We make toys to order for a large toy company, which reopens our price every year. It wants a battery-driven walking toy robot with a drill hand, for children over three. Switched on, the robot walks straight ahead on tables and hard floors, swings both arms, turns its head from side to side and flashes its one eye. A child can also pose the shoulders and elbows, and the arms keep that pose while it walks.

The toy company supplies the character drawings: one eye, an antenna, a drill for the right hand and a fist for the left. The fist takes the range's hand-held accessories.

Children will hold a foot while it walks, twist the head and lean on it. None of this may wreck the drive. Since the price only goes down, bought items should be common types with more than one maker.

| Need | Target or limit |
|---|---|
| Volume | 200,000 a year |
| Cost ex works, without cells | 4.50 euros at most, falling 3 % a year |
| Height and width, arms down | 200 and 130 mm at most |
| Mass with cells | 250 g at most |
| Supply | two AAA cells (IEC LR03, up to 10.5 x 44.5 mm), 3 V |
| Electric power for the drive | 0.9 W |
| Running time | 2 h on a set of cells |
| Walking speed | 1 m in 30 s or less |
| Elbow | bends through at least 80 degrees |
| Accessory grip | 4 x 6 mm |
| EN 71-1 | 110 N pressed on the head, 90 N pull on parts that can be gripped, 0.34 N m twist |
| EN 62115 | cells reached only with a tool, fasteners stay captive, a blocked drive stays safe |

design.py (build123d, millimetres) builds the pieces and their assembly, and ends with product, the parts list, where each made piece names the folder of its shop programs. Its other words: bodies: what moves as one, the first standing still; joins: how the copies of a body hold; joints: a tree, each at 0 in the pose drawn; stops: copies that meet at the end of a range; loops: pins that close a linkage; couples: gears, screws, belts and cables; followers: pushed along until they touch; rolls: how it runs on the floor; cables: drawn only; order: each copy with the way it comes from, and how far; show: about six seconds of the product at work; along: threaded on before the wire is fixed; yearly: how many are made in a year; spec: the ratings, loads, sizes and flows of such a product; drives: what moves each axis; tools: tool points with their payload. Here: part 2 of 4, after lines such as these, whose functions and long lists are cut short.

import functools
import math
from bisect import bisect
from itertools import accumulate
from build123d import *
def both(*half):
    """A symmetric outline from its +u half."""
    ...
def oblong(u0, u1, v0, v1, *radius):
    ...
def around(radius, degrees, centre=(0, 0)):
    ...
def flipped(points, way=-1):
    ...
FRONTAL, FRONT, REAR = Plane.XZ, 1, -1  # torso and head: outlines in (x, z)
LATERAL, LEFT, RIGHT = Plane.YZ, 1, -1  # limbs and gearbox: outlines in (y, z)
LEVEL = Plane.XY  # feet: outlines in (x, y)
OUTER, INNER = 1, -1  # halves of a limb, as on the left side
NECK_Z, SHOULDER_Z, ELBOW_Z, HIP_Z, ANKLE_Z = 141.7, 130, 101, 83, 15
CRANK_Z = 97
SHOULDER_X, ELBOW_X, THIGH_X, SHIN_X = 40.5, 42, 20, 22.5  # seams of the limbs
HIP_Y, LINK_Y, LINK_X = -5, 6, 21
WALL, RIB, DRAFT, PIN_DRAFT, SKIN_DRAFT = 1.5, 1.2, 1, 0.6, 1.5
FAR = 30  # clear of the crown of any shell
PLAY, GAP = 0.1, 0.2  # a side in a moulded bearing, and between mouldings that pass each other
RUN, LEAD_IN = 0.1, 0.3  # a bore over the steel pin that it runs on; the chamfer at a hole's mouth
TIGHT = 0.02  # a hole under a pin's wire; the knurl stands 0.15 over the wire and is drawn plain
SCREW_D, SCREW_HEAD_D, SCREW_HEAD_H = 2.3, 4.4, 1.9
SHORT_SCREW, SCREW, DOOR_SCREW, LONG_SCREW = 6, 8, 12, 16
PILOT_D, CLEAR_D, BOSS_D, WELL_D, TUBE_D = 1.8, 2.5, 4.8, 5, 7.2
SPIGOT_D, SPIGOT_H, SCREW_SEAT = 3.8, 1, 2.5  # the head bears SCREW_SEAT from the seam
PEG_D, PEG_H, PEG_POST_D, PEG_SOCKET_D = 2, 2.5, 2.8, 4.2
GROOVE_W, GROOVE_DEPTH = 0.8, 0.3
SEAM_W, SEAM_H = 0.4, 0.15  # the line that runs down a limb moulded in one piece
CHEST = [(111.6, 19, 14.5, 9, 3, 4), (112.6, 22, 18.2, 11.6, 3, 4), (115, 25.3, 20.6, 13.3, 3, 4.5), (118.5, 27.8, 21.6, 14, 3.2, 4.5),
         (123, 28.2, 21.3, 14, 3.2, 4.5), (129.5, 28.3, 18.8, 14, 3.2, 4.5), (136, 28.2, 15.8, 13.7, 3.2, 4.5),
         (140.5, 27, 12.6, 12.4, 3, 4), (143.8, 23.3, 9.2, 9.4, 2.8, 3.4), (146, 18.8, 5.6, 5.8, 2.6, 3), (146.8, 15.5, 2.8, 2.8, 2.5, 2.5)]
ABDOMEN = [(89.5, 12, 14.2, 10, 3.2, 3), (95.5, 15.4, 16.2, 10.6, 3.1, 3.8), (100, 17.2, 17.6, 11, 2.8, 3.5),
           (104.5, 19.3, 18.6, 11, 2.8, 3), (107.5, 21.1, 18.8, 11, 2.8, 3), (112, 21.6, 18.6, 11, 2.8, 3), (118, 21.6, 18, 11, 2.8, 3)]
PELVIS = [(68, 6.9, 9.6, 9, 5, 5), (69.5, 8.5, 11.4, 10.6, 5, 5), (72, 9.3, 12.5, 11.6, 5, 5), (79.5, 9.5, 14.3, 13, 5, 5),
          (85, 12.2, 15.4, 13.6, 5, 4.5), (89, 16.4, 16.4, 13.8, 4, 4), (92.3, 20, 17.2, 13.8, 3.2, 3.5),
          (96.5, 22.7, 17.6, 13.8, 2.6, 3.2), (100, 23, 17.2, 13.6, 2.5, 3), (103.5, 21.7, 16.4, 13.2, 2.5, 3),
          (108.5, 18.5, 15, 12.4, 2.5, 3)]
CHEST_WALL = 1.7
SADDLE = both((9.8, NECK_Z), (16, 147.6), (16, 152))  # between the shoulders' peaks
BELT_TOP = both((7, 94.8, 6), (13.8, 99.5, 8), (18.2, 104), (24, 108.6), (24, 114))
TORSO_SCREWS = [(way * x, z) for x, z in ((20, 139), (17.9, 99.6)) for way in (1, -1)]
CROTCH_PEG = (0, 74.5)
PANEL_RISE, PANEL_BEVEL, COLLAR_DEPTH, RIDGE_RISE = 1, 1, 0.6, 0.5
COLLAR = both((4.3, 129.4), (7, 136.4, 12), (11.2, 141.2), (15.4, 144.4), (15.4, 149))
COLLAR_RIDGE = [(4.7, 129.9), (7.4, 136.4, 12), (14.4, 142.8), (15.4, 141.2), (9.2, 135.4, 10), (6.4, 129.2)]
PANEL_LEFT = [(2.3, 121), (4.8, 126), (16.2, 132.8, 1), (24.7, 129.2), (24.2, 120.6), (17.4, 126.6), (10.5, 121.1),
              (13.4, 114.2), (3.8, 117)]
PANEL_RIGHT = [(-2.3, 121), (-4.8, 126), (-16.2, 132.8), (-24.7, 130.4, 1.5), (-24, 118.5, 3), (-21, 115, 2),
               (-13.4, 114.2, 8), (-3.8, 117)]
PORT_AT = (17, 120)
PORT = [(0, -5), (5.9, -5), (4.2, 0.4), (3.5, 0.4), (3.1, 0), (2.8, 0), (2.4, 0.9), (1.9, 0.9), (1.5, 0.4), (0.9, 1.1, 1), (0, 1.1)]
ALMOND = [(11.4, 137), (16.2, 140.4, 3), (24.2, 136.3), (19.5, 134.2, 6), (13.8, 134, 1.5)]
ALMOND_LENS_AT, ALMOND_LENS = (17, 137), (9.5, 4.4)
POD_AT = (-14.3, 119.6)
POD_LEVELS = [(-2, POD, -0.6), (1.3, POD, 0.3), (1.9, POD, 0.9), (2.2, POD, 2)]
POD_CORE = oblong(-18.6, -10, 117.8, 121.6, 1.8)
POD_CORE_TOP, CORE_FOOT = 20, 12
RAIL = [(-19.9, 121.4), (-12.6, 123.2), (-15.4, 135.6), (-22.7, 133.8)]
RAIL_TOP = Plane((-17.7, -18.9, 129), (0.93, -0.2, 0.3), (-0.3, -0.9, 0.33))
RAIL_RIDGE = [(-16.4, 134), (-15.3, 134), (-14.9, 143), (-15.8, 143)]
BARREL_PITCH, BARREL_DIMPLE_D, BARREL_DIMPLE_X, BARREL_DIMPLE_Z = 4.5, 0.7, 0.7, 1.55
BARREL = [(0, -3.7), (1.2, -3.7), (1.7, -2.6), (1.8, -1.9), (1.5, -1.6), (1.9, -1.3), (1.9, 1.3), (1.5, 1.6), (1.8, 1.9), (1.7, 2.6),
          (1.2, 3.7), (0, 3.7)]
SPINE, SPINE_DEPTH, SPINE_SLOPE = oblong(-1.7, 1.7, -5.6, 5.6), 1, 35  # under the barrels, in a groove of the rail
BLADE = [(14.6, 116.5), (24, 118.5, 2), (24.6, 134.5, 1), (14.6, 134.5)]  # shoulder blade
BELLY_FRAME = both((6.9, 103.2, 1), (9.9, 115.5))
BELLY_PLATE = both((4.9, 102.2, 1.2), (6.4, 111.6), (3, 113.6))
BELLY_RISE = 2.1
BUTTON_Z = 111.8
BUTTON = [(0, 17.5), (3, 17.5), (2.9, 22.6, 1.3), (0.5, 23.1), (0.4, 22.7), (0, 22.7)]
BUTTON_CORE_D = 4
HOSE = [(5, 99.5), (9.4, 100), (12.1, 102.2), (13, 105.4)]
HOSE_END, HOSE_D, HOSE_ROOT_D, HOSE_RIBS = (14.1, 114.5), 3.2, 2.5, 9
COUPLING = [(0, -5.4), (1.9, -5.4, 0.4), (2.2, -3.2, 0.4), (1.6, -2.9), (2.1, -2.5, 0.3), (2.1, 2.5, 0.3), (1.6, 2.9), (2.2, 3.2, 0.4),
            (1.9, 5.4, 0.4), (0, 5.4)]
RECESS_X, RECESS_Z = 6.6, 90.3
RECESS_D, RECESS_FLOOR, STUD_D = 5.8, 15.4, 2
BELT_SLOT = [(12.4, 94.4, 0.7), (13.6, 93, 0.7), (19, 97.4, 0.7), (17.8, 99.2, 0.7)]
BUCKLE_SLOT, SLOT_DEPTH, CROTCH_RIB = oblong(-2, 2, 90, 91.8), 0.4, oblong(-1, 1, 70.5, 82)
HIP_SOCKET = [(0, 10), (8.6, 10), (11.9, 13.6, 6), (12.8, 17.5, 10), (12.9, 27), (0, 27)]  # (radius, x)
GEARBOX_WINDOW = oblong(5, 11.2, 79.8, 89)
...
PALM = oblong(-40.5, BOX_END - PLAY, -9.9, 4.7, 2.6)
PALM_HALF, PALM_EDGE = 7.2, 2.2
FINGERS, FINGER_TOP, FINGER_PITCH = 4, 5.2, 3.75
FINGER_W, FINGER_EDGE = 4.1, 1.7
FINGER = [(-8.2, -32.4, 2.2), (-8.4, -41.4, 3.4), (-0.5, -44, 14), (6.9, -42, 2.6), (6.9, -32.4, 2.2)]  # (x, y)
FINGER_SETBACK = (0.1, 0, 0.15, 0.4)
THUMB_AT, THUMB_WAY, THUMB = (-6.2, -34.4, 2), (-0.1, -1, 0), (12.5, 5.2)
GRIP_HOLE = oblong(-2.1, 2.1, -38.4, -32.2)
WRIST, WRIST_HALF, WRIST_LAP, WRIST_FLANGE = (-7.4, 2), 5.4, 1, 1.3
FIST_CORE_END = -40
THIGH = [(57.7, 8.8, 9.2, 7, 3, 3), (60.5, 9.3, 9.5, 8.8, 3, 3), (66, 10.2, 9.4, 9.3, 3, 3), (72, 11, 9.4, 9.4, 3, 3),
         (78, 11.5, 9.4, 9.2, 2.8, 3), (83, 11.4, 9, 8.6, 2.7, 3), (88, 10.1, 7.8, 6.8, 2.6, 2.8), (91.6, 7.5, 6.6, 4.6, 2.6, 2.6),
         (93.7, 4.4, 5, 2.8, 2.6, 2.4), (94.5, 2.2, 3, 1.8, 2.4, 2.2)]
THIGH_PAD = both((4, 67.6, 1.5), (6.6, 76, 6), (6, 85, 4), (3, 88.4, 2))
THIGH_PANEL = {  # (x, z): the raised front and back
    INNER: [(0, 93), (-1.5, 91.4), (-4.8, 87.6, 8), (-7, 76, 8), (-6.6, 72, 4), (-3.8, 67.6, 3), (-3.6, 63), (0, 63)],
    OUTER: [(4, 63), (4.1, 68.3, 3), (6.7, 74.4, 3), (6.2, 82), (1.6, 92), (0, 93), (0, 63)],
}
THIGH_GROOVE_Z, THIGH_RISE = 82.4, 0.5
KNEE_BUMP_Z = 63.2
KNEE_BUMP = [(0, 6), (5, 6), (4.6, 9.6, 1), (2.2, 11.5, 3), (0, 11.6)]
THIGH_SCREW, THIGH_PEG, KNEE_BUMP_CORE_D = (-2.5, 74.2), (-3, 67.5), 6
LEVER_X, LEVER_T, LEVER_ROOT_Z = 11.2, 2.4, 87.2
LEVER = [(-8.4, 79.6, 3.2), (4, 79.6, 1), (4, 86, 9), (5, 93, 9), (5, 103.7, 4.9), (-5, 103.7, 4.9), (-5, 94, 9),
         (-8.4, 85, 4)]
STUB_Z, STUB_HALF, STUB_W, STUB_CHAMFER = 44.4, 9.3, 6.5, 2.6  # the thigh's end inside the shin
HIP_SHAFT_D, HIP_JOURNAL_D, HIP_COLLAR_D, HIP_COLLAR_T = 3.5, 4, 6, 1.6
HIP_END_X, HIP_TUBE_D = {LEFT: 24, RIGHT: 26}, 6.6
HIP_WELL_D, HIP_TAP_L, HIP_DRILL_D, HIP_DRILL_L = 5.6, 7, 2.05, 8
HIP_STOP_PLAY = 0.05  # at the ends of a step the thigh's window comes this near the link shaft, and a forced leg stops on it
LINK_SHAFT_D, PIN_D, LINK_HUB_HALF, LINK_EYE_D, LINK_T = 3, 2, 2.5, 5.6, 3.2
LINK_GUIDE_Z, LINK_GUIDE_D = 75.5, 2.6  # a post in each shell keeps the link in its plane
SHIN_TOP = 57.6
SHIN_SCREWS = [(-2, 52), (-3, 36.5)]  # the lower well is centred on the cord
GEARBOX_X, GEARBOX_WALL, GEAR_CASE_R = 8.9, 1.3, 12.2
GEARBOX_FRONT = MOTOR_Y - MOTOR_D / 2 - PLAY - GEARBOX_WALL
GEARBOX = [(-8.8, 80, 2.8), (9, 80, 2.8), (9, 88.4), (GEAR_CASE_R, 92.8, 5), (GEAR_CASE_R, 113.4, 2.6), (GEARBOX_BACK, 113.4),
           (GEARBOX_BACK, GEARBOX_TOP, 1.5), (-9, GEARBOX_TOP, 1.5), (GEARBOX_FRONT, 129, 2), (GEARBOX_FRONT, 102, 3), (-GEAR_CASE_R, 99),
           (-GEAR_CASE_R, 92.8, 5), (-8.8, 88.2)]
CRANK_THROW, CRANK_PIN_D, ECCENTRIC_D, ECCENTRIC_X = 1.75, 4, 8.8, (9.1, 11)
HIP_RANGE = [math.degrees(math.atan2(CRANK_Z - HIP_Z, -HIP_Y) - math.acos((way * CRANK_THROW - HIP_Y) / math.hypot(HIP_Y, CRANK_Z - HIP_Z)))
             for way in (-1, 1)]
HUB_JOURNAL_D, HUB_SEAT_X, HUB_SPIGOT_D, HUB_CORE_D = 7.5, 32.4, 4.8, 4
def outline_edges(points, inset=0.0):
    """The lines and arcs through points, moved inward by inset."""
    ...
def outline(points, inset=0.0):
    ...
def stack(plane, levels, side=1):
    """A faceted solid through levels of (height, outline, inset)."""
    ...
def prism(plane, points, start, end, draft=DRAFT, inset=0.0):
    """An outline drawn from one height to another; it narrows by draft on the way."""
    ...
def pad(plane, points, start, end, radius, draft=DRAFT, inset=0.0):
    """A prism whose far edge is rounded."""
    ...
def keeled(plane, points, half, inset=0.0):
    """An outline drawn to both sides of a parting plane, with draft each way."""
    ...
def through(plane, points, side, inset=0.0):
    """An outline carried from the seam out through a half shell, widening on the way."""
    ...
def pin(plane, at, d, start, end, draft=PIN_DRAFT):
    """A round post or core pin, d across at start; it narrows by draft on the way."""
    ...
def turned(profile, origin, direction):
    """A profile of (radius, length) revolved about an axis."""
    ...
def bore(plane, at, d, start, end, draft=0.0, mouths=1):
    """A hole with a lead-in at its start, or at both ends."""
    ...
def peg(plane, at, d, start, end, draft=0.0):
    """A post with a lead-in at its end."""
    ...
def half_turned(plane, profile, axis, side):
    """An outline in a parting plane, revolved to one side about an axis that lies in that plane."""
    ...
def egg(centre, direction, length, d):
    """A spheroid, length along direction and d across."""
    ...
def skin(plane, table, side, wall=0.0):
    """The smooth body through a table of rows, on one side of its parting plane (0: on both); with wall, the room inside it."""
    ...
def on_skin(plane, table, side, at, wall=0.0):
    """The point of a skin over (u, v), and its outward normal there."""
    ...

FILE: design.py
def draped(plane, table, side, points, rise, bevel):
    """An outline's prism whose flanks slope, over the width bevel, between a skin and the level rise above it (under it, if negative)."""
    way, rings = math.copysign(1, rise), []
    for inset, wall, lift in ((-bevel / 2, 0, -way * PLAY), (bevel / 2, -rise, way * PLAY))[::int(way)]:
        runs = [[edge @ (k / count) for k in range(count + 1)]
                for edge, count in zip(outline_edges(points, inset), (2 + int(e.length / 3) for e in outline_edges(points)))]
        rings.append([[Vector(p.X, p.Y, plane.to_local_coords(on_skin(plane, table, side, (p.X, p.Y), wall)[0]).Z + side * lift)
                       for p in run] for run in runs])
    base, top = ([[Vector(p.X, p.Y, side * height) for p in run] for run in ring] for ring, height in zip(rings, (0.5, FAR)))
    curves = [[Edge.make_spline(run, parameters=list(range(len(run)))) for run in ring] for ring in (base, *rings, top)]
    flanks = [Face.make_surface_from_curves(a, b) for low, high in zip(curves, curves[1:]) for a, b in zip(low, high)]
    return plane * Solid(Shell([*flanks, Face(Wire(curves[0])), Face(Wire(curves[-1]))]))


def relief(plane, table, side, points, rise, bevel=0.0):
    """A panel that stands rise proud of a skin."""
    flanks = draped(plane, table, side, points, rise, bevel) if bevel else prism(plane, points, side * 0.5, side * FAR)
    return flanks & skin(plane, table, side, -rise)


def recess(plane, table, side, points, depth, bevel=0.0):
    """What is cut away for a panel that lies depth under a skin."""
    flanks = draped(plane, table, side, points, -depth, bevel) if bevel else prism(plane, points, side * 0.5, side * FAR, -DRAFT)
    return flanks - skin(plane, table, side, depth)


def seam_lines(body, window, ways=(1, -1)):
    """The raised line where a body's left and right half meet, on its front and its back, as far as a window in (y, z) goes."""
    section = (body & LATERAL * Face(outline(window))).faces()[0]
    return [Solid.extrude(section.moved(Pos(-SEAM_W / 2, way * SEAM_H, 0)), (SEAM_W, 0, 0)) for way in ways]


def well(plane, at, side):
    """What is cut for a screw's head and shank, and for the spigot of the boss opposite."""
    return [pin(plane, at, WELL_D, side * SCREW_SEAT, side * FAR, -PIN_DRAFT), pin(plane, at, CLEAR_D, 0, side * (SCREW_SEAT + 1), 0),
            bore(plane, at, SPIGOT_D + 1.5 * PLAY, 0, side * SPIGOT_H)]


def shell(plane, side, outer, room, threaded, screws, pegs=()):
    """A half shell, outer less room. The threaded half has bosses with spigots and pegs; the other, wells and sockets."""
    far = side * FAR
    with BuildPart() as hollow:
        add(room)
        add([pin(plane, at, BOSS_D if threaded else TUBE_D, 0, far, -PIN_DRAFT) for at in screws], mode=Mode.SUBTRACT)
        for at in pegs:
            add(pin(plane, at, PEG_POST_D if threaded else PEG_SOCKET_D, 0, far, -PIN_DRAFT), mode=Mode.SUBTRACT)
        for at in screws if threaded else pegs:
            add((pin(plane, at, PILOT_D, 0, far) if threaded else bore(plane, at, PEG_D + GAP, 0, far, PIN_DRAFT)) & room)
    with BuildPart() as half:
        add(outer)
        add(hollow.part, mode=Mode.SUBTRACT)
        if threaded:
            add([pin(plane, at, SPIGOT_D, 0, -side * SPIGOT_H, 0) - pin(plane, at, PILOT_D, side, -far, 0) for at in screws])
            for at in pegs:
                add(peg(plane, at, PEG_D, 0, -side * PEG_H))
        else:
            add([cut for at in screws for cut in well(plane, at, side)], mode=Mode.SUBTRACT)
    return half.part


# ======================================================================== Torso


def on_board(at):
    """(x, z) in the torso of a place on the board."""
    return (BOARD_AT[0] - at[0], BOARD_AT[2] + at[1])


def trunk(side, hollow):
    """Chest, abdomen and pelvis as one half body, or the room inside it."""
    wall = WALL * hollow
    with BuildPart() as body:
        add(skin(FRONTAL, CHEST, side, CHEST_WALL * hollow) - through(FRONTAL, SADDLE, side, -wall))
        add(skin(FRONTAL, ABDOMEN, side, wall))
        add(skin(FRONTAL, PELVIS, side, wall) - through(FRONTAL, BELT_TOP, side, -wall))
        if hollow:
            add([prism(FRONTAL, flipped(LEVER_ROOM, way), 0, side * LEVER_ROOM_Y, PIN_DRAFT) for way in (1, -1)])
    return body.part


def shoulder_pads(side):
    """Bearing pads of the two shoulder hubs."""
    profile = [(x, SHOULDER_Z + r) for x, r in SHOULDER_PAD]
    return [half_turned(FRONTAL, flipped(profile, way), Axis((0, 0, SHOULDER_Z), (1, 0, 0)), side) for way in (1, -1)]


def stop_window(side):
    """Where a lug of the head swings in the saddle; its end is the head's stop."""
    (_, outer), beside = HEAD_LUG_R, around(HEAD_LUG_HALF, HEAD_TURN + 90)
    flank = [around(r, HEAD_TURN, beside) for r in (outer + 0.5, NECK_JOURNAL_D / 4)]
    return [(x, -side * y) for x, y in [(0, -1), (outer + 0.6, -1), around(outer + 0.6, HEAD_TURN / 2), *flank]]


def torso_openings(side):
    """Where neck, head lugs, hubs, thighs and the gearbox's foot pass the seam."""
    cuts = [pin(LEVEL, (0, 0), NECK_JOURNAL_D + 2 * PLAY, NECK_Z - 3, NECK_Z + 1, 0)]
    foot_y = max(-side * p[0] for p in GEARBOX if p[1] < HIP_Z) + 2 * GAP
    for way in (1, -1):
        cuts.append(prism(LEVEL, flipped(stop_window(side), way), NECK_Z - 2, NECK_Z + GAP, 0))
        cuts.append(pin(LATERAL, (0, SHOULDER_Z), HUB_JOURNAL_D + 2 * PLAY, way * (HUB_LAND[0][0] - 1), way * FAR, 0))
        cuts.append(half_turned(FRONTAL, [(way * x, HIP_Z + r, *corner) for r, x, *corner in HIP_SOCKET],
                                Axis((0, 0, HIP_Z), (1, 0, 0)), side))
        cuts.append(prism(FRONTAL, flipped(GEARBOX_WINDOW, way), -side, side * foot_y))
    return cuts


def torso_ribs(side):
    """Ribs that locate the gearbox and keep the hubs in."""
    with BuildPart() as ribs:
        for way in (1, -1):
            add(through(FRONTAL, flipped(oblong(GEARBOX_RIB_X - RIB / 2, GEARBOX_RIB_X + RIB / 2, *GEARBOX_RIB_Z[side]), way), side, 0.1))
        if side == FRONT:
            for z in CHEEK_Z:
                edge = -GEARBOX_FRONT if z > CRANK_Z else GEAR_CASE_R - 2
                add(prism(FRONTAL, oblong(-CHEEK_X, CHEEK_X, z - RIB / 2, z + RIB / 2), edge - CHEEK_LAP, FAR, -DRAFT))
        add(prism(LATERAL, GEARBOX, -GEARBOX_X - PLAY / 2, GEARBOX_X + PLAY / 2, 0, -PLAY / 2), mode=Mode.SUBTRACT)
        for way in (1, -1):
            add(prism(FRONTAL, flipped(HUB_LAND, way), 0, side * FAR, -PIN_DRAFT))
    return ribs.part


def hose(way):
    """One side of the corrugated hose, half sunk in the abdomen."""
    points = [on_skin(FRONTAL, ABDOMEN, FRONT, at)[0] + Vector(0, GAP, 0) for at in flipped([*HOSE, HOSE_END], way)]
    path = Edge.make_spline(points[:-1], [Vector(way, 0, 0), points[-1] - points[-2]])
    rings = [(path @ (k / (2 * HOSE_RIBS)), path % (k / (2 * HOSE_RIBS)), HOSE_D if k % 2 else HOSE_ROOT_D)
             for k in range(2 * HOSE_RIBS + 1)]
    rings += [(points[-2] + path % 1 * 0.4, path % 1, HOSE_D - GAP), (points[-1], path % 1, HOSE_D - GAP)]
    return Solid.make_loft([Wire.make_circle(d / 2, Plane(at, along.cross(along.cross(Vector(0, -1, 0))), along))
                            for at, along, d in rings], ruled=True)


def spine(play=0.0):
    return prism(LEVEL, SPINE, play, -SPINE_DEPTH - play, SPINE_SLOPE, -2 * play)


def make_torso_front():
    chest, abdomen, pelvis = ((FRONTAL, table, FRONT) for table in (CHEST, ABDOMEN, PELVIS))
    with BuildPart() as outer:
        add(trunk(FRONT, False))
        # Collar, and the two chest panels
        add(recess(*chest, COLLAR, COLLAR_DEPTH), mode=Mode.SUBTRACT)
        add([relief(*chest, points, RIDGE_RISE, PANEL_BEVEL) for points in (COLLAR_RIDGE, flipped(COLLAR_RIDGE))])
        add(relief(*chest, RAIL_RIDGE, PANEL_RISE))
        add([relief(*chest, points, PANEL_RISE, PANEL_BEVEL) for points in (PANEL_LEFT, PANEL_RIGHT, ALMOND)])
        # Left breast: round port and almond lens
        add(turned(PORT, *on_skin(*chest, PORT_AT)))
        spot, normal = on_skin(*chest, ALMOND_LENS_AT)
        add(egg(spot - normal * GAP, normal.cross(Vector(0, 0, 1)), *ALMOND_LENS))
        # Right breast: rail for the barrels, and the pod under it
        add(prism(FRONTAL, RAIL, 1, FAR).split(RAIL_TOP, Keep.BOTTOM))
        add(RAIL_TOP * spine(PLAY / 2), mode=Mode.SUBTRACT)
        spot, normal = on_skin(*chest, POD_AT)
        add(stack(Plane(spot, Vector(0, 0, 1).cross(normal), normal), POD_LEVELS))
        # Belly: frame, plate, round boss, hose and its coupling
        add(relief(*abdomen, BELLY_FRAME, PANEL_RISE, PANEL_BEVEL))
        add(relief(*abdomen, BELLY_PLATE, BELLY_RISE, 1.5 * PANEL_BEVEL))
        add(turned(BUTTON, (0, 0, BUTTON_Z), (0, -1, 0)))
        add([hose(way) for way in (1, -1)])
        add(turned(COUPLING, on_skin(*abdomen, (0, HOSE[0][1]))[0], (1, 0, 0)))
        # Pelvis: slots, crotch rib and the two round recesses with their studs
        add([recess(*pelvis, points, SLOT_DEPTH, PANEL_BEVEL / 2) for points in (BELT_SLOT, flipped(BELT_SLOT), BUCKLE_SLOT)],
            mode=Mode.SUBTRACT)
        add(relief(*pelvis, CROTCH_RIB, RIDGE_RISE, PANEL_BEVEL / 2))
        for way in (1, -1):
            add(pin(FRONTAL, (way * RECESS_X, RECESS_Z), RECESS_D, RECESS_FLOOR, FAR, -DRAFT), mode=Mode.SUBTRACT)
            add(pin(FRONTAL, (way * RECESS_X, RECESS_Z), STUD_D, RECESS_FLOOR, RECESS_FLOOR + PANEL_RISE, 15))
    with BuildPart() as room:
        add(trunk(FRONT, True))
        add([pin(FRONTAL, (way * RECESS_X, RECESS_Z), RECESS_D + 2, RECESS_FLOOR - RIB, FAR, -15) for way in (1, -1)], mode=Mode.SUBTRACT)
        add([pin(FRONTAL, (0, BUTTON_Z), BUTTON_CORE_D, CORE_FOOT, BUTTON[-1][1] - WALL, 3),
             prism(FRONTAL, POD_CORE, CORE_FOOT, POD_CORE_TOP, 3)])
        add([torso_ribs(FRONT), prism(FRONTAL, WIRE_FENCE, 0, FAR, -PIN_DRAFT)], mode=Mode.SUBTRACT)
    with BuildPart() as torso:
        add(shell(FRONTAL, FRONT, outer.part, room.part, True, TORSO_SCREWS, [CROTCH_PEG]))
        add(shoulder_pads(FRONT))
        add(torso_openings(FRONT), mode=Mode.SUBTRACT)
    return torso.part


def tag_slots():
    """Where the solder tags of the two terminals pass the bay's floor."""
    slot = oblong(TERMINAL_X - TAG_W / 2 - PLAY, TERMINAL_X + TAG_W / 2 + PLAY, BAY_Z1 - TAG_SLOT, BAY_Z1)
    return [prism(FRONTAL, flipped(slot, way), 0, -BAY_FLOOR, 0) for way in (1, -1)]


def lip_core():
    """The hollow over the bay; its middle reaches the lip that holds the door's tab."""
    return (prism(FRONTAL, oblong(-BAY_HALF, BAY_HALF, *LIP_ROOM), 0, WALL - BAY_TOP, PIN_DRAFT)
            + prism(FRONTAL, oblong(-TAB_HALF - 1, TAB_HALF + 1, *LIP_ROOM), 0, -BAY_TOP - PLAY, PIN_DRAFT))


def switch_window():
    (x, z), wide, long = on_board(SWITCH_AT), SWITCH_KNOB / 2 + SWITCH_ROOM, (SWITCH_KNOB + SWITCH_TRAVEL) / 2 + SWITCH_ROOM
    return prism(FRONTAL, oblong(x - wide, x + wide, z - long, z + long), -BOARD_AT[1] - BOARD_T, -BAY_FLOOR - 2, PIN_DRAFT)


def make_torso_rear():
    board_top = BOARD_AT[1] + BOARD_T
    with BuildPart() as outer:
        add(trunk(REAR, False))
        add([relief(FRONTAL, CHEST, REAR, flipped(BLADE, way), RIDGE_RISE, PANEL_BEVEL) for way in (1, -1)])
        # Collars round the lower screws' wells, which lie at the belt's edge
        add([pin(FRONTAL, at, TUBE_D + GAP, -WALL, -FAR) & skin(FRONTAL, PELVIS, REAR, -GAP) for at in TORSO_SCREWS[2:]])
        # Backpack, the lip over the door's tab, and the boss for the door's screw
        add(prism(FRONTAL, PACK, 0, -BAY_TOP))
        add(prism(FRONTAL, oblong(-BAY_HALF - 1, BAY_HALF + 1, LIP_Z, PACK[2][1] - 0.6, 0.5), -BAY_TOP, -BAY_TOP - WALL))
        add(prism(FRONTAL, oblong(-DOOR_BOSS_D / 2, DOOR_BOSS_D / 2, DOOR_SCREW_Z - DOOR_BOSS_D / 2, BAY_Z0, 3), DOOR_TUBE_H - BAY_TOP,
                  -BAY_FLOOR + 3, -PIN_DRAFT))
    with BuildPart() as room:
        add(trunk(REAR, True))
        add(prism(FRONTAL, PACK, 0, -BAY_FLOOR + WALL, inset=WALL))
        add(lip_core())
        add(torso_ribs(REAR), mode=Mode.SUBTRACT)
        add(pin(FRONTAL, on_board(BOARD_SCREW_AT), BOSS_D, -board_top, -FAR, -PIN_DRAFT), mode=Mode.SUBTRACT)
        add(prism(FRONTAL, BOARD_LEDGE, -BAY_FLOOR, -BOARD_AT[1], PIN_DRAFT), mode=Mode.SUBTRACT)
    with BuildPart() as bay:
        add(prism(FRONTAL, oblong(-BAY_HALF, BAY_HALF, BAY_Z0, BAY_Z1), -BAY_FLOOR, -FAR, -PIN_DRAFT))
        keeper = (-BAY_FLOOR, -BAY_FLOOR - KEEPER_H, 0)
        for z, way in ((BAY_Z0 + CONTACT_T, 1), (BAY_Z1 - CONTACT_T, -1)):
            add([prism(FRONTAL, oblong(x - KEEPER_LAP, x + KEEPER_LAP, z, z + way * KEEPER_T), *keeper) for x in (-BAY_HALF, BAY_HALF)],
                mode=Mode.SUBTRACT)
        add(prism(FRONTAL, both((RIB / 2 + KEEPER_LAP, z - KEEPER_T), (RIB / 2 + KEEPER_LAP, z), (RIB / 2, z), (RIB / 2, BAY_Z1 + 1)),
                  *keeper), mode=Mode.SUBTRACT)
        add(prism(FRONTAL, CELL_RIB, -BAY_FLOOR, -BAY_FLOOR - CELL_RIB_H, 10), mode=Mode.SUBTRACT)
    with BuildPart() as torso:
        add(shell(FRONTAL, REAR, outer.part, room.part, False, TORSO_SCREWS, [CROTCH_PEG]))
        add(shoulder_pads(REAR))
        add(torso_openings(REAR), mode=Mode.SUBTRACT)
        add(bay.part, mode=Mode.SUBTRACT)
        add(tag_slots(), mode=Mode.SUBTRACT)
        add(prism(FRONTAL, oblong(-TAB_HALF - GAP, TAB_HALF + GAP, BAY_Z1 - 1, LIP_Z + 0.5), -BAY_TOP + WALL, -BAY_TOP - PLAY, 0),
            mode=Mode.SUBTRACT)
        add(bore(FRONTAL, (0, DOOR_SCREW_Z), PILOT_D, DOOR_TUBE_H - BAY_TOP, -BAY_FLOOR, PIN_DRAFT), mode=Mode.SUBTRACT)
        add(pin(FRONTAL, on_board(BOARD_SCREW_AT), PILOT_D, -board_top, -board_top - SHORT_SCREW + BOARD_T - 0.55), mode=Mode.SUBTRACT)
        add(switch_window(), mode=Mode.SUBTRACT)
    return torso.part


def make_battery_door():
    inside, outside = -BAY_TOP, -BAY_TOP - WALL
    with BuildPart() as door:
        with BuildSketch(FRONTAL.offset(inside)):
            add(Face(outline(DOOR)))
            with Locations((0, DOOR_SCREW_Z)):
                Circle(CLEAR_D / 2, mode=Mode.SUBTRACT)
        extrude(amount=-WALL)
        # Tube round the screw's retaining washer
        add(pin(FRONTAL, (0, DOOR_SCREW_Z), DOOR_BOSS_D, inside, inside + DOOR_TUBE_H))
        add(pin(FRONTAL, (0, DOOR_SCREW_Z), RETAINER_D + PLAY, inside, inside + DOOR_TUBE_H, -DRAFT), mode=Mode.SUBTRACT)
        # Tab under the backpack's lip, and rails that centre the door and keep the cells down
        add(prism(FRONTAL, oblong(-TAB_HALF, TAB_HALF, LIP_Z - 3, LIP_Z + TAB_LAP), inside, inside + WALL - GAP))
        for way in (1, -1):
            add(prism(FRONTAL, flipped(oblong(BAY_HALF - RIB, BAY_HALF, *DOOR_RAIL_Z), way), inside, inside + DOOR_RAIL_H))
            add(prism(FRONTAL, flipped(oblong((CELL_PITCH - RIB) / 2, (CELL_PITCH + RIB) / 2, *DOOR_RAIL_Z), way), inside,
                      -CELL_Y - CELL_ROOM))
        # Raised panel and thumb grip
        add(prism(FRONTAL, DOOR_PANEL, outside, outside - RIDGE_RISE, 40))
        for z in (GRIP_Z + k * GRIP_PITCH for k in range(GRIP_RIBS)):
            add(prism(FRONTAL, oblong(-GRIP_HALF, GRIP_HALF, z, z + RIB), outside, outside - RIDGE_RISE, 20))
    return door.part


def make_barrels():
    """The three-barrel ornament; it lies on z = 0."""
    with BuildPart() as ornament:
        add(spine())
        for k in (-1, 0, 1):
            profile = [(length, k * BARREL_PITCH + r) for r, length in BARREL]
            add(half_turned(LEVEL, profile, Axis((0, k * BARREL_PITCH, 0), (1, 0, 0)), 1))
            add([pin(LEVEL, (way * BARREL_DIMPLE_X, k * BARREL_PITCH), BARREL_DIMPLE_D, BARREL_DIMPLE_Z, BARREL_DIMPLE_Z + 1, -10)
                 for way in (1, -1)], mode=Mode.SUBTRACT)
    return ornament.part


def barbed_edge(half):
    """A contact's edge, from the bay's floor up."""
    return [(half - LEAD_IN, 0), (half, BARB_Y[0]), (half + BARB_H, BARB_Y[1]), (half, BARB_Y[1]), (half, CONTACT_H, 1)]


def terminal_outline():
    return both((TAG_W / 2, -TAG_L, 1), (TAG_W / 2, 0), *barbed_edge(TERMINAL_HALF))


def bridge_outline():
    return both(*barbed_edge(BAY_HALF + CONTACT_GRIP))


def contact(points, dimples, holes=()):
    """A plate with dimples toward +z."""
    with BuildPart() as plate:
        with BuildSketch():
            add(Face(outline(points)))
            for d, at in holes:
                with Locations(at):
                    Circle(d / 2, mode=Mode.SUBTRACT)
        extrude(amount=CONTACT_T)
        for z, mode in ((CONTACT_T, Mode.ADD), (0, Mode.SUBTRACT)):
            add([pin(LEVEL, at, DIMPLE_D + 2 * DIMPLE_H, z, z + DIMPLE_H, 45) for at in dimples], mode=mode)
    return plate.part


def make_terminal():
    return contact(terminal_outline(), TERMINAL_DIMPLES, TAG_HOLES)


def make_bridge_contact():
    return contact(bridge_outline(), BRIDGE_DIMPLES)


def coil(outside, wire, length):
    with BuildPart() as spring:
        with BuildSketch():
            Circle(outside / 2)
            Circle(outside / 2 - wire, mode=Mode.SUBTRACT)
        extrude(amount=length)
    return spring.part


def make_retainer():
    return coil(RETAINER_D, (RETAINER_D - SCREW_D) / 2, RETAINER_T)


def make_cell_spring():
    return coil(CELL_SPRING_D, CELL_SPRING_WIRE, CELL_SPRING_L)


def socket_pin(name, pole):
    """On the board; plus lies toward the robot's left."""
    (u, v), pitch, *_ = SOCKETS[name]
    return (u - pole * pitch / 2, v)


def make_board():
    with BuildPart() as board:
        with BuildSketch():
            add(Face(outline(BOARD)))
            with Locations(BOARD_SCREW_AT):
                Circle(CLEAR_D / 2, mode=Mode.SUBTRACT)
            with Locations(*CELL_PADS.values()):
                Circle(WIRE_HOLE_D / 2, mode=Mode.SUBTRACT)
            for name, (_, _, hole, *_) in SOCKETS.items():
                with Locations(socket_pin(name, 1), socket_pin(name, -1)):
                    Circle(hole / 2, mode=Mode.SUBTRACT)
            with Locations(SWITCH_AT), GridLocations(0, SWITCH_PITCH, 1, 3):
                Circle(SWITCH_HOLE_D / 2, mode=Mode.SUBTRACT)
        extrude(amount=BOARD_T)
    return board.part


# ======================================================================== Head


def ear(side, way, wall=0.0):
    top, face = EAR_Z + EAR_D / 2 - wall, EAR_X - wall
    groove = [] if wall else [(EAR_GROOVE_X + k * GROOVE_DEPTH, top + PLAY / 2 - GROOVE_DEPTH * (k == 0)) for k in (-1, 0, 1)]
    profile = [(EAR_ROOT_X, EAR_Z), (EAR_ROOT_X, top + GAP), *groove, (face - PLAY, top, 0.4), (face, EAR_Z)]
    return half_turned(FRONTAL, flipped(profile, way), Axis((0, 0, EAR_Z), (1, 0, 0)), side)


def stem_section(play=0.0):
    """The antenna's stem is a square on its corner, so that it can't turn."""
    return [around((STEM_D / 2 + play) * math.sqrt(2), 90 * k) for k in range(4)]


def head_openings(side):
    """Where the neck post, the wires' sleeve and the two stems pass the seam."""
    return [pin(LEVEL, (0, 0), NECK_RING_D + 2 * (NECK_RING_CORD - NECK_SQUEEZE), NECK_Z, NECK_TOP, 0),
            pin(LEVEL, (0, 0), SLEEVE_D - 2 * SLEEVE_SQUEEZE, *SLEEVE_Z, 0),
            pin(LATERAL, (0, EAR_Z), STEM_D + PLAY, 2 - EAR_X, -EAR_X - 1, 0),
            prism(LATERAL, [(y, EAR_Z + z) for y, z in stem_section(PLAY / 2)], EAR_X - 2, EAR_X + 1, 0)]


def neck(side, wall=0.0):
    """The cone under the helmet. Its floor rides in the post's groove."""
    floor = NECK_GROOVE_Z[1] - GAP if wall else NECK[0][1]
    profile = [(max(r - wall, 0), max(z, floor), *corner) for r, z, *corner in NECK]
    return half_turned(FRONTAL, profile, Axis.Z, side) & prism(FRONTAL, oblong(-FAR, FAR, floor + 0.01, 2 * NECK_Z), 0,
                                                               side * FAR, PIN_DRAFT)


def head_body(side):
    with BuildPart() as body:
        add([skin(FRONTAL, HEAD, side), neck(side), ear(side, LEFT), ear(side, RIGHT)])
        # Stop lugs: a twist of the head goes into the torso, not into the drive
        for way in (1, -1):
            add(prism(FRONTAL, flipped(oblong(*HEAD_LUG_R, HEAD_LUG_Z, NECK_Z + 1), way), 0, side * HEAD_LUG_HALF))
    return body.part


def head_room(side):
    with BuildPart() as room:
        add([skin(FRONTAL, HEAD, side, HEAD_WALL), neck(side, HEAD_WALL), ear(side, LEFT, HEAD_WALL), ear(side, RIGHT, HEAD_WALL)])
        add(prism(FRONTAL, SLEEVE_RIB, 0, side * FAR, -PIN_DRAFT), mode=Mode.SUBTRACT)
        add([pin(FRONTAL, at, TANG_POST_D, side * (TANG_T / 2 + PLAY), side * FAR, -PIN_DRAFT) for at in TANG_PEGS], mode=Mode.SUBTRACT)
    return room.part

def make_head_front():
    with BuildPart() as outer:
        add(head_body(FRONT))
        add(relief(FRONTAL, HEAD, FRONT, BROW, RIDGE_RISE, PANEL_BEVEL / 2))
        add([relief(FRONTAL, HEAD, FRONT, flipped(JAW, way), GROOVE_DEPTH) for way in (1, -1)])
        add(stack(FRONTAL, [(EYE_FLOOR, SOCKET, 0), (SOCKET_TOP, SOCKET_MOUTH, 0)]), mode=Mode.SUBTRACT)
        add(recess(FRONTAL, HEAD, FRONT, MOUTH, MOUTH_DEPTH), mode=Mode.SUBTRACT)
    with BuildPart() as room:
        add(head_room(FRONT))
        add(stack(FRONTAL, [(EYE_FLOOR - HEAD_WALL, SOCKET, -0.8), (SOCKET_TOP - 1, SOCKET_MOUTH, -1)]), mode=Mode.SUBTRACT)
    with BuildPart() as head:
        add(shell(FRONTAL, FRONT, outer.part, room.part, True, [HEAD_SCREW], HEAD_PEGS))
        add(head_openings(FRONT), mode=Mode.SUBTRACT)
        add(pin(FRONTAL, (0, EYE_Z), LENS_D + PLAY, LENS_BACK, FAR, 0), mode=Mode.SUBTRACT)
        add([peg(FRONTAL, at, TANG_PEG_D, TANG_T / 2 + PLAY, -TANG_T / 2 - 2, PIN_DRAFT) for at in TANG_PEGS])
    return head.part


def make_head_rear():
    half = (LEAD_PITCH - LEAD - PLAY) / 2
    with BuildPart() as head:
        add(shell(FRONTAL, REAR, head_body(REAR), head_room(REAR), False, [HEAD_SCREW], HEAD_PEGS))
        add(head_openings(REAR), mode=Mode.SUBTRACT)
        add([bore(FRONTAL, at, TANG_PEG_D + PLAY, -TANG_T / 2 - PLAY, -TANG_T / 2 - 2 - GAP) for at in TANG_PEGS], mode=Mode.SUBTRACT)
        # A blade between the lamp's leads keeps lamp and lens in the eye
        add(prism(FRONTAL, oblong(-half, half, EYE_Z - LAMP_BLADE_HALF, EYE_Z + LAMP_BLADE_HALF), HEAD_WALL / 2 - HEAD[3][3],
                  LENS_BACK - LED_RIM_H, PIN_DRAFT, -0.12))
    return head.part


def make_eye_ring():
    """The ring with its six iris leaves; it looks along +z, with the brow at +y."""
    with BuildPart() as ring:
        with BuildSketch(Plane.XZ):
            Polygon(*EYE_RING, align=None)
        revolve(axis=Axis.Z)
        with BuildSketch(Plane.XY.offset(IRIS_FLOOR)):
            with PolarLocations(LENS_D / 2 + 0.5, IRIS_LEAVES, start_angle=IRIS_TURN):
                Rectangle(IRIS_GROOVE, EYE_D / 2, align=(Align.CENTER, Align.MIN))
        extrude(amount=1, mode=Mode.SUBTRACT)
        split(bisect_by=Plane.XZ.offset(-EYE_FLAT))
    return ring.part


def make_lens():
    """Along +z from the head's seam: lamp seat, flange behind the face, dome."""
    face = EYE_FLOOR - HEAD_WALL
    with BuildPart() as lens:
        with BuildSketch(Plane.XZ):
            add(Face(outline([(LED_SEAT_D / 2, LENS_BACK), (LENS_FLANGE_D / 2 - PLAY, LENS_BACK), (LENS_FLANGE_D / 2, face),
                              (LENS_D / 2, face), (LENS_D / 2 - PLAY / 2, LENS_FRONT, 1),
                              (0, LENS_FRONT + GAP), (0, LENS_BACK + LED_L + PLAY),
                              (LED_SEAT_D / 2 - PLAY / 2, LENS_BACK + LED_L + PLAY, 1.3)])))
        revolve(axis=Axis.Z)
    return lens.part


def stem_head():
    """The head of a stem behind the ear's wall, and the tang that is pegged in the head; +x points out of the ear."""
    back = -HEAD_WALL - PLAY - STEM_HEAD_H
    tang = keeled(FRONTAL, oblong(TANG_X - EAR_X, back + 1, -TANG_W / 2, TANG_W / 2, 0.9), TANG_T / 2)
    return (pin(LATERAL, (0, 0), STEM_HEAD_D + 1, -HEAD_WALL - PLAY, back, 20) + tang
            - pin(FRONTAL, (TANG_PEG_X - EAR_X, 0), TANG_PEG_D + GAP, -TANG_T, TANG_T, 0))


def make_ear_cap():
    with BuildPart() as cap:
        add(turned([(0, 0), (EAR_CAP_D / 2, 0), (EAR_CAP_D / 2 - GAP, EAR_CAP_H - GAP, 0.8), (0, EAR_CAP_H)], (0, 0, 0), (1, 0, 0)))
        add(pin(LATERAL, (0, 0), STEM_D, 0, -HEAD_WALL - PLAY, 0))
        add(stem_head())
    return cap.part


def make_antenna():
    with BuildPart() as antenna:
        add(Pos(0, 0, -EAR_Z) * skin(FRONTAL, ANTENNA, 0))
        add(turned(ANTENNA_DISC, (0, 0, 0), (1, 0, 0)))
        for k in range(ANTENNA_RIBS):
            spot, _ = on_skin(FRONTAL, ANTENNA, FRONT, (ANTENNA[2][6], ANTENNA_RIB_Z + k * ANTENNA_RIB_PITCH))
            levels = [(0.3, ANTENNA_RIB, 0), (-spot.Y - GAP, ANTENNA_RIB, 0.05), (RIDGE_RISE - spot.Y, ANTENNA_RIB, 0.35)]
            add(Pos(spot.X, 0, spot.Z - EAR_Z) * stack(FRONTAL, levels))
        add(prism(LATERAL, stem_section(), 1, -HEAD_WALL - PLAY, 0))
        add(stem_head())
    return antenna.part


def make_sleeve():
    return coil(SLEEVE_D, SLEEVE_WALL, SLEEVE_Z[1] - SLEEVE_Z[0])


def neck_bore():
    """The way for the lamp's wires, from the top down, as (radius, z)."""
    step = NECK_GROOVE_Z[0] - 1.2
    return [(NECK_BORE_D / 2 - PLAY / 2, NECK_TOP), (NECK_BORE_D / 2, step), (NECK_CORE_D / 2 - PLAY, step),
            (NECK_CORE_D / 2, NECK_FLANGE_Z[0])]


def make_neck_post():
    (z0, z1), (g0, g1) = NECK_FLANGE_Z, NECK_GROOVE_Z
    journal = NECK_JOURNAL_D / 2
    with BuildPart() as post:
        with BuildSketch(Plane.XZ):
            Polygon((NECK_FLANGE_D / 2, z0), (NECK_FLANGE_D / 2, z1 - LEAD_IN), (NECK_FLANGE_D / 2 - LEAD_IN, z1), (journal, z1),
                    (journal, g0), (NECK_RING_D / 2, g0), (NECK_RING_D / 2, g1), (journal, g1), (journal, NECK_TOP), *neck_bore(),
                    align=None)
        revolve(axis=Axis.Z)
        # Crank peg for the left hub's fork
        add(pin(LEVEL, (NECK_PEG_X, 0), NECK_PEG_D, z0, NECK_PEG_Z, 0))
    return post.part


# ======================================================================== Arms


def hexagon(across):
    return [around(across / math.sqrt(3), 30 + 60 * k) for k in range(6)]


def shoulder_floor(arm):
    return DRUM_FLOOR if arm == LEFT else WEDGE_FLOOR


def shoulder_opening(arm):
    return prism(LEVEL, hexagon(ARM_NECK_AF + PLAY), shoulder_floor(arm) - 1, shoulder_floor(arm) + WALL + 0.8, 0)


def hollowed(levels):
    """The levels of the room inside a faceted shell."""
    top = levels[-1][0] - WALL
    kept = [level for level in levels if level[0] < top - 0.5]
    (h0, p0, i0), (h1, p1, i1) = levels[len(kept) - 1], levels[len(kept)]
    t = (top - h0) / (h1 - h0)
    last = (top, [tuple(a + (b - a) * t for a, b in zip(p, q)) for p, q in zip(p0, p1)], i0 + (i1 - i0) * t)
    return [(h * top / levels[-1][0] if h > top - 4 and h < top else h, points, inset + WALL) for h, points, inset in [*kept, last]]


def shoulder_half(arm, half, outer, room):
    """Either half of either shoulder. The inner one sits on the hub's journal and takes the screw's head."""
    side = arm * half
    seat, back = (side * (SHOULDER_X - x) for x in (HUB_SEAT_X, HUB_SEAT_X + WALL))
    if half == INNER:
        room = room - pin(LATERAL, (0, 0), SOCKET_BOSS_D, back, side * FAR, -DRAFT)
    with BuildPart() as shoulder:
        add(shell(LATERAL, side, outer, room, half == OUTER, SHOULDER_SCREWS[arm], SHOULDER_PEGS[arm]))
        add(shoulder_opening(arm), mode=Mode.SUBTRACT)
        if half == INNER:
            add(bore(LATERAL, (0, 0), HUB_JOURNAL_D + GAP, side * SHOULDER_FACE, seat, PIN_DRAFT), mode=Mode.SUBTRACT)
            add(pin(LATERAL, (0, 0), HUB_SPIGOT_D + 2 * PLAY, 0, side * FAR, 0), mode=Mode.SUBTRACT)
    return shoulder.part


def wedge_shoulder(half):
    side, levels = RIGHT * half, WEDGE_OUTER if half == OUTER else WEDGE_INNER
    across = Axis((0, 0, DISC_Z), (0, 1, 0))
    with BuildPart() as outer:
        add(stack(LATERAL, levels, side))
        eave = prism(LATERAL, oblong(-FAR, FAR, EAVE_Z - SEAM_W / 2, EAVE_Z + SEAM_W / 2), 0, side * levels[-1][0], -PIN_DRAFT)
        add(eave - stack(LATERAL, [(h, points, GROOVE_DEPTH) for h, points, _ in levels], side), mode=Mode.SUBTRACT)
        add([half_turned(LATERAL, [(way * p[1], DISC_Z + p[0], *p[2:]) for p in DISC], across, side) for way in (1, -1)])
        if half == OUTER:
            for z, face in [*((GILL_Z + k * GILL_PITCH, levels[-1][0] + k * GILL_STEP) for k in range(GILLS)), *LOW_GILLS]:
                gill = oblong(-GILL_HALF, GILL_HALF, z - GILL_W / 2, z + GILL_W / 2, 0.6)
                add(prism(LATERAL, gill, side * (face - WALL), side * face, 5))
    with BuildPart() as room:
        add(stack(LATERAL, hollowed(levels), side))
        add([half_turned(LATERAL, [(way * y, DISC_Z + r) for r, y in DISC_ROOM], across, side) for way in (1, -1)])
    return shoulder_half(RIGHT, half, outer.part, room.part)


def plate_window(half):
    return prism(LATERAL, oblong(-BAND[1][0] - 3, -BAND[1][0] - PLAY, *PLATE_WINDOW_Z), -half, half * PLATE_WINDOW_HALF[half], 2)


def drum_shoulder(half):
    profile = DOME if half == OUTER else DRUM
    with BuildPart() as outer:
        add(pad(LATERAL, BAND, 0, half * BAND_HALF[half], BAND_EDGE[half]))
        if half == OUTER:
            add([through(LATERAL, NOTCH, half).moved(Pos(BAND_HALF[half] - 0.5, 0, 0)).rotate(Axis.X, angle) for angle in NOTCH_ANGLES],
                mode=Mode.SUBTRACT)
        add([turned(profile, (0, 0, 0), (half, 0, 0)), prism(LATERAL, CHIN, half * 3, half * CHIN_HALF[half])])
        # Two plates on the band's front, the lower one with a window
        for z0, z1 in PLATE_Z:
            add(stack(LATERAL, [(0, BAND, -PLATE_RISE), (PLATE_HALF[half] - 0.8, BAND, PLAY - PLATE_RISE),
                                (PLATE_HALF[half], BAND, 2 * GAP)], half)
                & prism(LATERAL, oblong(-FAR, -8, z0, z1), -half, half * FAR))
        add(plate_window(half), mode=Mode.SUBTRACT)
        if half == OUTER:
            add([stack(LATERAL, CREST), prism(LATERAL, FLAP, *FLAP_LEVELS, 15)])
            add([pin(LATERAL, at, RIVET_D, RIVET_FLOOR, CREST[-1][0], -2 * DRAFT) for at in RIVETS], mode=Mode.SUBTRACT)
    with BuildPart() as room:
        add(pad(LATERAL, BAND, 0, half * BAND_ROOM_HALF, BAND_EDGE[half] / 2, inset=WALL))
        add(turned([(max(r - WALL, 0), h - WALL * (1 if h > 6 else 2), *rest) for r, h, *rest in profile], (0, 0, 0), (half, 0, 0)))
        add(prism(LATERAL, CHIN, half * 3, half * (ARM_FLANGE_D / 2 + GAP), inset=WALL))
    return shoulder_half(LEFT, half, outer.part, room.part)


def make_right_shoulder_outer():
    return wedge_shoulder(OUTER)


def make_right_shoulder_inner():
    return wedge_shoulder(INNER)


def make_left_shoulder_outer():
    return drum_shoulder(OUTER)


def make_left_shoulder_inner():
    return drum_shoulder(INNER)


def arm_core(arm):
    """The hollow of an upper arm, open at its top."""
    top, floor = shoulder_floor(arm) + WALL + ARM_FLANGE_H + 2, ELBOW_Z - SHOULDER_Z + FORK_FLOOR + WALL
    return turned([(0, floor), (ARM_CORE_D[1] / 2, floor, 1), (ARM_CORE_D[0] / 2, top), (0, top)], (0, 0, 0), (0, 0, 1))


def fork_slot(arm):
    x, floor = arm * (ELBOW_X - SHOULDER_X), ELBOW_Z - SHOULDER_Z + FORK_FLOOR
    slot, tip = oblong(x - FORK_GAP / 2, x + FORK_GAP / 2, -FAR / 2, FAR / 2), floor - FORK_FLOOR - CHEEK_R
    return stack(LEVEL, [(floor, slot, 0), (tip + 1, slot, -PLAY), (tip - 1, slot, -PLAY - 2 * LEAD_IN)])


def upper_arm(arm, body):
    """A body with its seam, the neck that the shoulder traps, and the elbow's fork."""
    floor, x, elbow = shoulder_floor(arm), arm * (ELBOW_X - SHOULDER_X), (0, ELBOW_Z - SHOULDER_Z)
    cheek = oblong(-CHEEK_R, CHEEK_R, elbow[1] - CHEEK_R, ARM_END + 2,
                   CHEEK_R - 0.1)[:2] + [(CHEEK_R, ARM_END + 2), (-CHEEK_R, ARM_END + 2)]
    flange = floor + WALL + GAP
    with BuildPart() as part:
        add([body, *seam_lines(body, oblong(-FAR, FAR, ARM_END + WALL, floor - 2 * GAP))])
        add(keeled(LATERAL, oblong(-FAR, FAR, -2 * FAR, floor - PLAY), FAR / 2), mode=Mode.INTERSECT)
        add(prism(LEVEL, hexagon(ARM_NECK_AF), floor - 1, flange + GAP, 0))
        add(pin(LEVEL, (0, 0), ARM_FLANGE_D, floor, 0, 0)
            & keeled(LATERAL, oblong(-FAR, FAR, flange, flange + ARM_FLANGE_H), ARM_FLANGE_D / 2 + 1))
        for way in (1, -1):
            end = way * FORK_W / 2 + x
            add(stack(LATERAL, [(0, cheek, 0), (end - way * 0.5, cheek, 0.12), (end, cheek, 0.6)]))
        add([arm_core(arm), fork_slot(arm)], mode=Mode.SUBTRACT)
        # The pin's knurl bites into the inner cheek, under its sunk head
        add(pin(LATERAL, elbow, ELBOW_PIN_D + PLAY, x, x + arm * FAR, -PIN_DRAFT), mode=Mode.SUBTRACT)
        add(pin(LATERAL, elbow, ELBOW_PIN_D - TIGHT, x, x - arm * FAR, 0), mode=Mode.SUBTRACT)
        add(pin(LATERAL, elbow, ELBOW_HEAD_D + 2 * GAP, x - arm * (FORK_W / 2 - ELBOW_HEAD_H), x - arm * FAR, 0), mode=Mode.SUBTRACT)
    return part.part


def make_right_upper_arm():
    return upper_arm(RIGHT, skin(LATERAL, PLAIN_ARM, 0))


def make_left_upper_arm():
    return upper_arm(LEFT, turned(RIBBED_ARM, (0, 0, 0), (0, 0, 1)))


def tongue_outline():
    """The forearm's tongue. Its two flanks meet the fork's floor with the elbow straight and fully bent."""
    flank, corner = FORK_FLOOR - PLAY / 2, around(TONGUE_R / math.cos(math.radians(22.5)), 67.5)
    return [(-TONGUE_L, flank - WALL), (-flank - RIB, flank), (-STOP_START, flank), (0, TONGUE_R), (*corner, TONGUE_R - PLAY),
            (TONGUE_R, corner[0] / 2), (TONGUE_R, -STOP_START / 2),
            (flank, -STOP_START), (flank, -TONGUE_R, 1), (-TONGUE_L, -TONGUE_R)]


def forearm_half(arm, half, outer, room, opening):
    """Either half of either forearm, with its half of the tongue. Each has half the friction ring's pocket."""
    side, face = arm * half, FORK_GAP / 2 - PLAY
    with BuildPart() as forearm:
        add(shell(LATERAL, side, outer + prism(LATERAL, tongue_outline(), 0, side * face, 0), room, half == OUTER, [FOREARM_SCREW[arm]],
                  [FOREARM_PEG[arm]]))
        add(opening, mode=Mode.SUBTRACT)
        add([pin(LATERAL, (0, 0), ELBOW_PIN_D + RUN, 0, side * face, 0), bore(LATERAL, (0, 0), ELBOW_POCKET_D, 0, side * ELBOW_POCKET_H)],
            mode=Mode.SUBTRACT)
    return forearm.part


def octagon(radius, centre=(0, 0)):
    return [around(radius, 45 * k, centre) for k in range(8)]


def drill_opening():
    return prism(FRONTAL, octagon(DRILL_STEPS[0][2] + PLAY, (0, DRILL_Z)), DRILL_STEPS[0][0] + 1, DRILL_STEPS[0][1], 0)


def round_forearm(half):
    outer, room = (half_turned(LATERAL, [(-p[1], DRILL_Z + p[0], *p[2:]) for p in profile], Axis((0, 0, DRILL_Z), (0, 1, 0)), RIGHT * half)
                   for profile in (COLLAR_PROFILE, COLLAR_ROOM))
    return forearm_half(RIGHT, half, outer, room, drill_opening())


def wrist_opening(side):
    return prism(LATERAL, oblong(BOX_END - 1, BOX_END + WALL + 1, WRIST[0] - PLAY, WRIST[1] + PLAY), -side,
                 side * (WRIST_HALF + PLAY), PIN_DRAFT)


def box_forearm(half):
    with BuildPart() as outer:
        if half == INNER:
            add(pad(LATERAL, BOX, 0, -BOX_HALF, BOX_EDGE))
        else:
            add([prism(LATERAL, points, 0, BOX_HALF, -PIN_DRAFT) for points in (BOX, BOX_PANEL, *BOX_RIBS)])
            add(pad(LATERAL, SHIELD, BOX_HALF, BOX_HALF + SHIELD_T, SHIELD_EDGE))
    room = prism(LATERAL, BOX, 0, half * (BOX_HALF - 0.6 if half == OUTER else BOX_HALF - WALL), inset=WALL)
    return forearm_half(LEFT, half, outer.part, room, wrist_opening(half))


def make_right_forearm_outer():
    return round_forearm(OUTER)


def make_right_forearm_inner():
    return round_forearm(INNER)


def make_left_forearm_outer():
    return box_forearm(OUTER)


def make_left_forearm_inner():
    return box_forearm(INNER)


def make_drill():
    """Along +z, measured from the elbow. Its flange lies between the collar's end wall and its rib."""
    base, tip = DRILL_STEPS[0][0], DRILL_STEPS[-1][1]
    with BuildPart() as drill:
        with BuildSketch(Plane.XY.offset(base)):
            Circle(DRILL_FLANGE_D / 2)
        extrude(amount=DRILL_FLANGE_H)
        for start, end, radius in DRILL_STEPS:
            add(stack(LEVEL, [(start, octagon(radius), 0), (end - 0.5, octagon(radius), 0.02 * (end - start)),
                              (end, octagon(radius), 0.7)]))
        for start, end, radius in DRILL_STEPS[1::2]:
            rib = DRILL_RIB_D * math.sqrt(radius / DRILL_STEPS[1][2])
            add([pin(LEVEL, around(radius - rib / 4, 90 * k), rib, start - 0.2, end - 0.3, 1.2) for k in range(4)])
        add(turned([(0, tip - 1), (DRILL_TIP_D / 2 + PLAY, tip - 1), (DRILL_TIP_D / 2, DRILL_END - DRILL_POINT_L, 0.8),
                    (DRILL_POINT_D / 2, DRILL_END - DRILL_POINT_L + GAP), (0.6, DRILL_END, 1), (0, DRILL_END)], (0, 0, 0), (0, 0, 1)))
        # Core, stepped like the outside
        for start, end, radius in DRILL_STEPS[1:]:
            add(prism(LEVEL, octagon(radius), base, end - WALL, PIN_DRAFT, WALL - 0.01 * (start - base)), mode=Mode.SUBTRACT)
        add(pin(LEVEL, (0, 0), DRILL_TIP_D - 2 * WALL + 0.2, tip - 2, DRILL_END - WALL - 1), mode=Mode.SUBTRACT)
    return drill.part


def fist_core():
    """The hollow of the fist, open at the wrist."""
    return prism(FRONTAL, oblong(-WRIST_HALF, WRIST_HALF, *WRIST, 2), -BOX_END - 4, -FIST_CORE_END, PIN_DRAFT, RIB - PLAY)


def grip_hole():
    return prism(LEVEL, GRIP_HOLE, FINGER_TOP + 1, 0, PIN_DRAFT)


def make_fist():
    wall, bottom = BOX_END + WALL + PLAY, FINGER_TOP - (FINGERS - 1) * FINGER_PITCH - FINGER_W
    neck = oblong(BOX_END - 3, wall + GAP, *WRIST)
    flange = oblong(wall, wall + WRIST_FLANGE, WRIST[0] - WRIST_LAP, WRIST[1] + WRIST_LAP)
    with BuildPart() as fingers:
        for k, setback in enumerate(FINGER_SETBACK):
            middle = FINGER_TOP - FINGER_W / 2 - k * FINGER_PITCH
            add([pad(LEVEL, FINGER, middle, middle + way * FINGER_W / 2, FINGER_EDGE, 0, setback) for way in (1, -1)])
        add(keeled(LATERAL, oblong(-2 * FAR, 0, bottom, FINGER_TOP), FAR / 2, PLAY / 2), mode=Mode.INTERSECT)
    with BuildPart() as fist:
        add([pad(LATERAL, PALM, 0, way * PALM_HALF, PALM_EDGE) for way in (1, -1)])
        add([keeled(LATERAL, points, WRIST_HALF) for points in (neck, flange)])
        add(seam_lines(fingers.part, oblong(-2 * FAR, PALM[0][0], bottom + 2 * GAP, FINGER_TOP - 2 * GAP), [-1]))
        add([fingers.part, egg(THUMB_AT, THUMB_WAY, *THUMB)])
        add([fist_core(), grip_hole()], mode=Mode.SUBTRACT)
    return fist.part


def make_elbow_pin():
    """Its head lies under z = 0."""
    with BuildPart() as part:
        with BuildSketch(Plane.XZ):
            Polygon(*ELBOW_PIN, align=None)
        revolve(axis=Axis.Z)
    return part.part


# ======================================================================== Legs


def stub_levels(half, wall=0.0):
    """The thigh's square end, centred on the shin."""
    crown = STUB_W + half * (SHIN_X - THIGH_X) - wall
    points = oblong(-STUB_HALF, STUB_HALF, STUB_Z - 2 * wall, SHIN_TOP + 3 + wall)
    narrow = oblong(STUB_CHAMFER - STUB_HALF, STUB_HALF - STUB_CHAMFER, STUB_Z - 2 * wall + GAP, SHIN_TOP + 3 + wall - GAP)
    return [(0, points, wall), (crown - STUB_CHAMFER + wall / 2, points, wall + PLAY), (crown, narrow, wall * 0.6 + PLAY)]


def lever_notch():
    """The way for the steel that forms the lever's back."""
    return (prism(LATERAL, LEVER, 1, LEVER_X + LEVER_T - THIGH_X, DRAFT, -2 * GAP)
            & prism(LATERAL, oblong(-FAR, FAR, LEVER_ROOT_Z, CRANK_Z + FAR), 2, -FAR, 0))


def shaft_window():
    """Where the link shaft passes the inner shell; its two ends are the hip's stops."""
    w, reach = LINK_SHAFT_D / 2 + GAP, LINK_SHAFT_D / 2 + HIP_STOP_PLAY
    (_, top), (y, bottom) = (around(LINK_Y - HIP_Y, -angle, (HIP_Y, HIP_Z)) for angle in HIP_RANGE)
    return prism(LATERAL, oblong(y - w, LINK_Y + w, bottom - reach, top + reach, w - GAP), 1, -12, 0)


def thigh(leg, half):
    """Either shell of either thigh; the right one is mirrored, and runs on the hip shaft's thicker end."""
    hip, end = (HIP_Y, HIP_Z), HIP_END_X[leg] - THIGH_X
    journal, tube = (HIP_SHAFT_D, PLAY) if leg == LEFT else (HIP_JOURNAL_D, HIP_COLLAR_T / 2 + PLAY)
    with BuildPart() as outer:
        add(skin(LATERAL, THIGH, half))
        add(stack(LATERAL, stub_levels(half), half))
        # Raised front and back, the groove across them, and the pad or the knee's bump at the side
        add(prism(FRONTAL, THIGH_PANEL[half], -FAR, FAR, 0) & skin(LATERAL, THIGH, half, -THIGH_RISE))
        groove = oblong(-FAR, FAR, THIGH_GROOVE_Z - GROOVE_W / 2, THIGH_GROOVE_Z + GROOVE_W / 2)
        add(prism(LATERAL, groove, -half, half * FAR / 2, -PIN_DRAFT) - skin(LATERAL, THIGH, half, GROOVE_DEPTH), mode=Mode.SUBTRACT)
        if half == OUTER:
            add(relief(LATERAL, THIGH, half, THIGH_PAD, PANEL_RISE - GAP, PANEL_BEVEL))
        else:
            add(turned(KNEE_BUMP, (0, 0, KNEE_BUMP_Z), (-1, 0, 0)))
    with BuildPart() as room:
        add(skin(LATERAL, THIGH, half, WALL))
        add(stack(LATERAL, stub_levels(half, WALL), half))
        if half == INNER:
            add(pin(LATERAL, (0, KNEE_BUMP_Z - 0.4), KNEE_BUMP_CORE_D, -5, WALL + GAP - KNEE_BUMP[-1][1], 8))
        tube_d = HIP_WELL_D + 2 * RIB if (leg, half) == (LEFT, OUTER) else HIP_TUBE_D
        add(pin(LATERAL, hip, tube_d, half * tube, half * FAR, -PIN_DRAFT), mode=Mode.SUBTRACT)
        add(pin(LATERAL, (LINK_Y - 1, LINK_GUIDE_Z), LINK_GUIDE_D, LINK_X - THIGH_X + half * (LINK_T / 2 + GAP), half * FAR, -PIN_DRAFT),
            mode=Mode.SUBTRACT)
    with BuildPart() as part:
        add(shell(LATERAL, half, outer.part, room.part, half == OUTER, [THIGH_SCREW], [THIGH_PEG]))
        add(pin(LATERAL, SHIN_SCREWS[0], TUBE_D + 2 * GAP, 0, half * FAR, 0), mode=Mode.SUBTRACT)
        if half == INNER:
            # Lever with the crank pin's slot, the hip's bore, and the window for the link's shaft
            add(lever_notch(), mode=Mode.SUBTRACT)
            add(prism(LATERAL, LEVER, LEVER_X + LEVER_T - THIGH_X, LEVER_X - THIGH_X, 0))
            with BuildSketch(LATERAL.offset(LEVER_X + LEVER_T - THIGH_X)):
                with Locations((0, CRANK_Z)):
                    SlotCenterToCenter(2 * (CRANK_THROW + GAP), CRANK_PIN_D + 2 * PLAY, rotation=90)
            extrude(amount=-LEVER_T, mode=Mode.SUBTRACT)
            add([bore(LATERAL, hip, journal + RUN, LEVER_X - THIGH_X, -tube, mouths=2), shaft_window()], mode=Mode.SUBTRACT)
        elif leg == LEFT:
            add([bore(LATERAL, hip, journal + RUN, tube, end), pin(LATERAL, hip, HIP_WELL_D, end - PLAY, FAR, -PIN_DRAFT)],
                mode=Mode.SUBTRACT)
        else:
            add(bore(LATERAL, hip, journal + RUN, tube, end + GAP), mode=Mode.SUBTRACT)
        if leg == RIGHT:
            mirror(about=LATERAL, mode=Mode.REPLACE)
    return part.part


def make_left_thigh_outer():
    return thigh(LEFT, OUTER)


def make_left_thigh_inner():
    return thigh(LEFT, INNER)
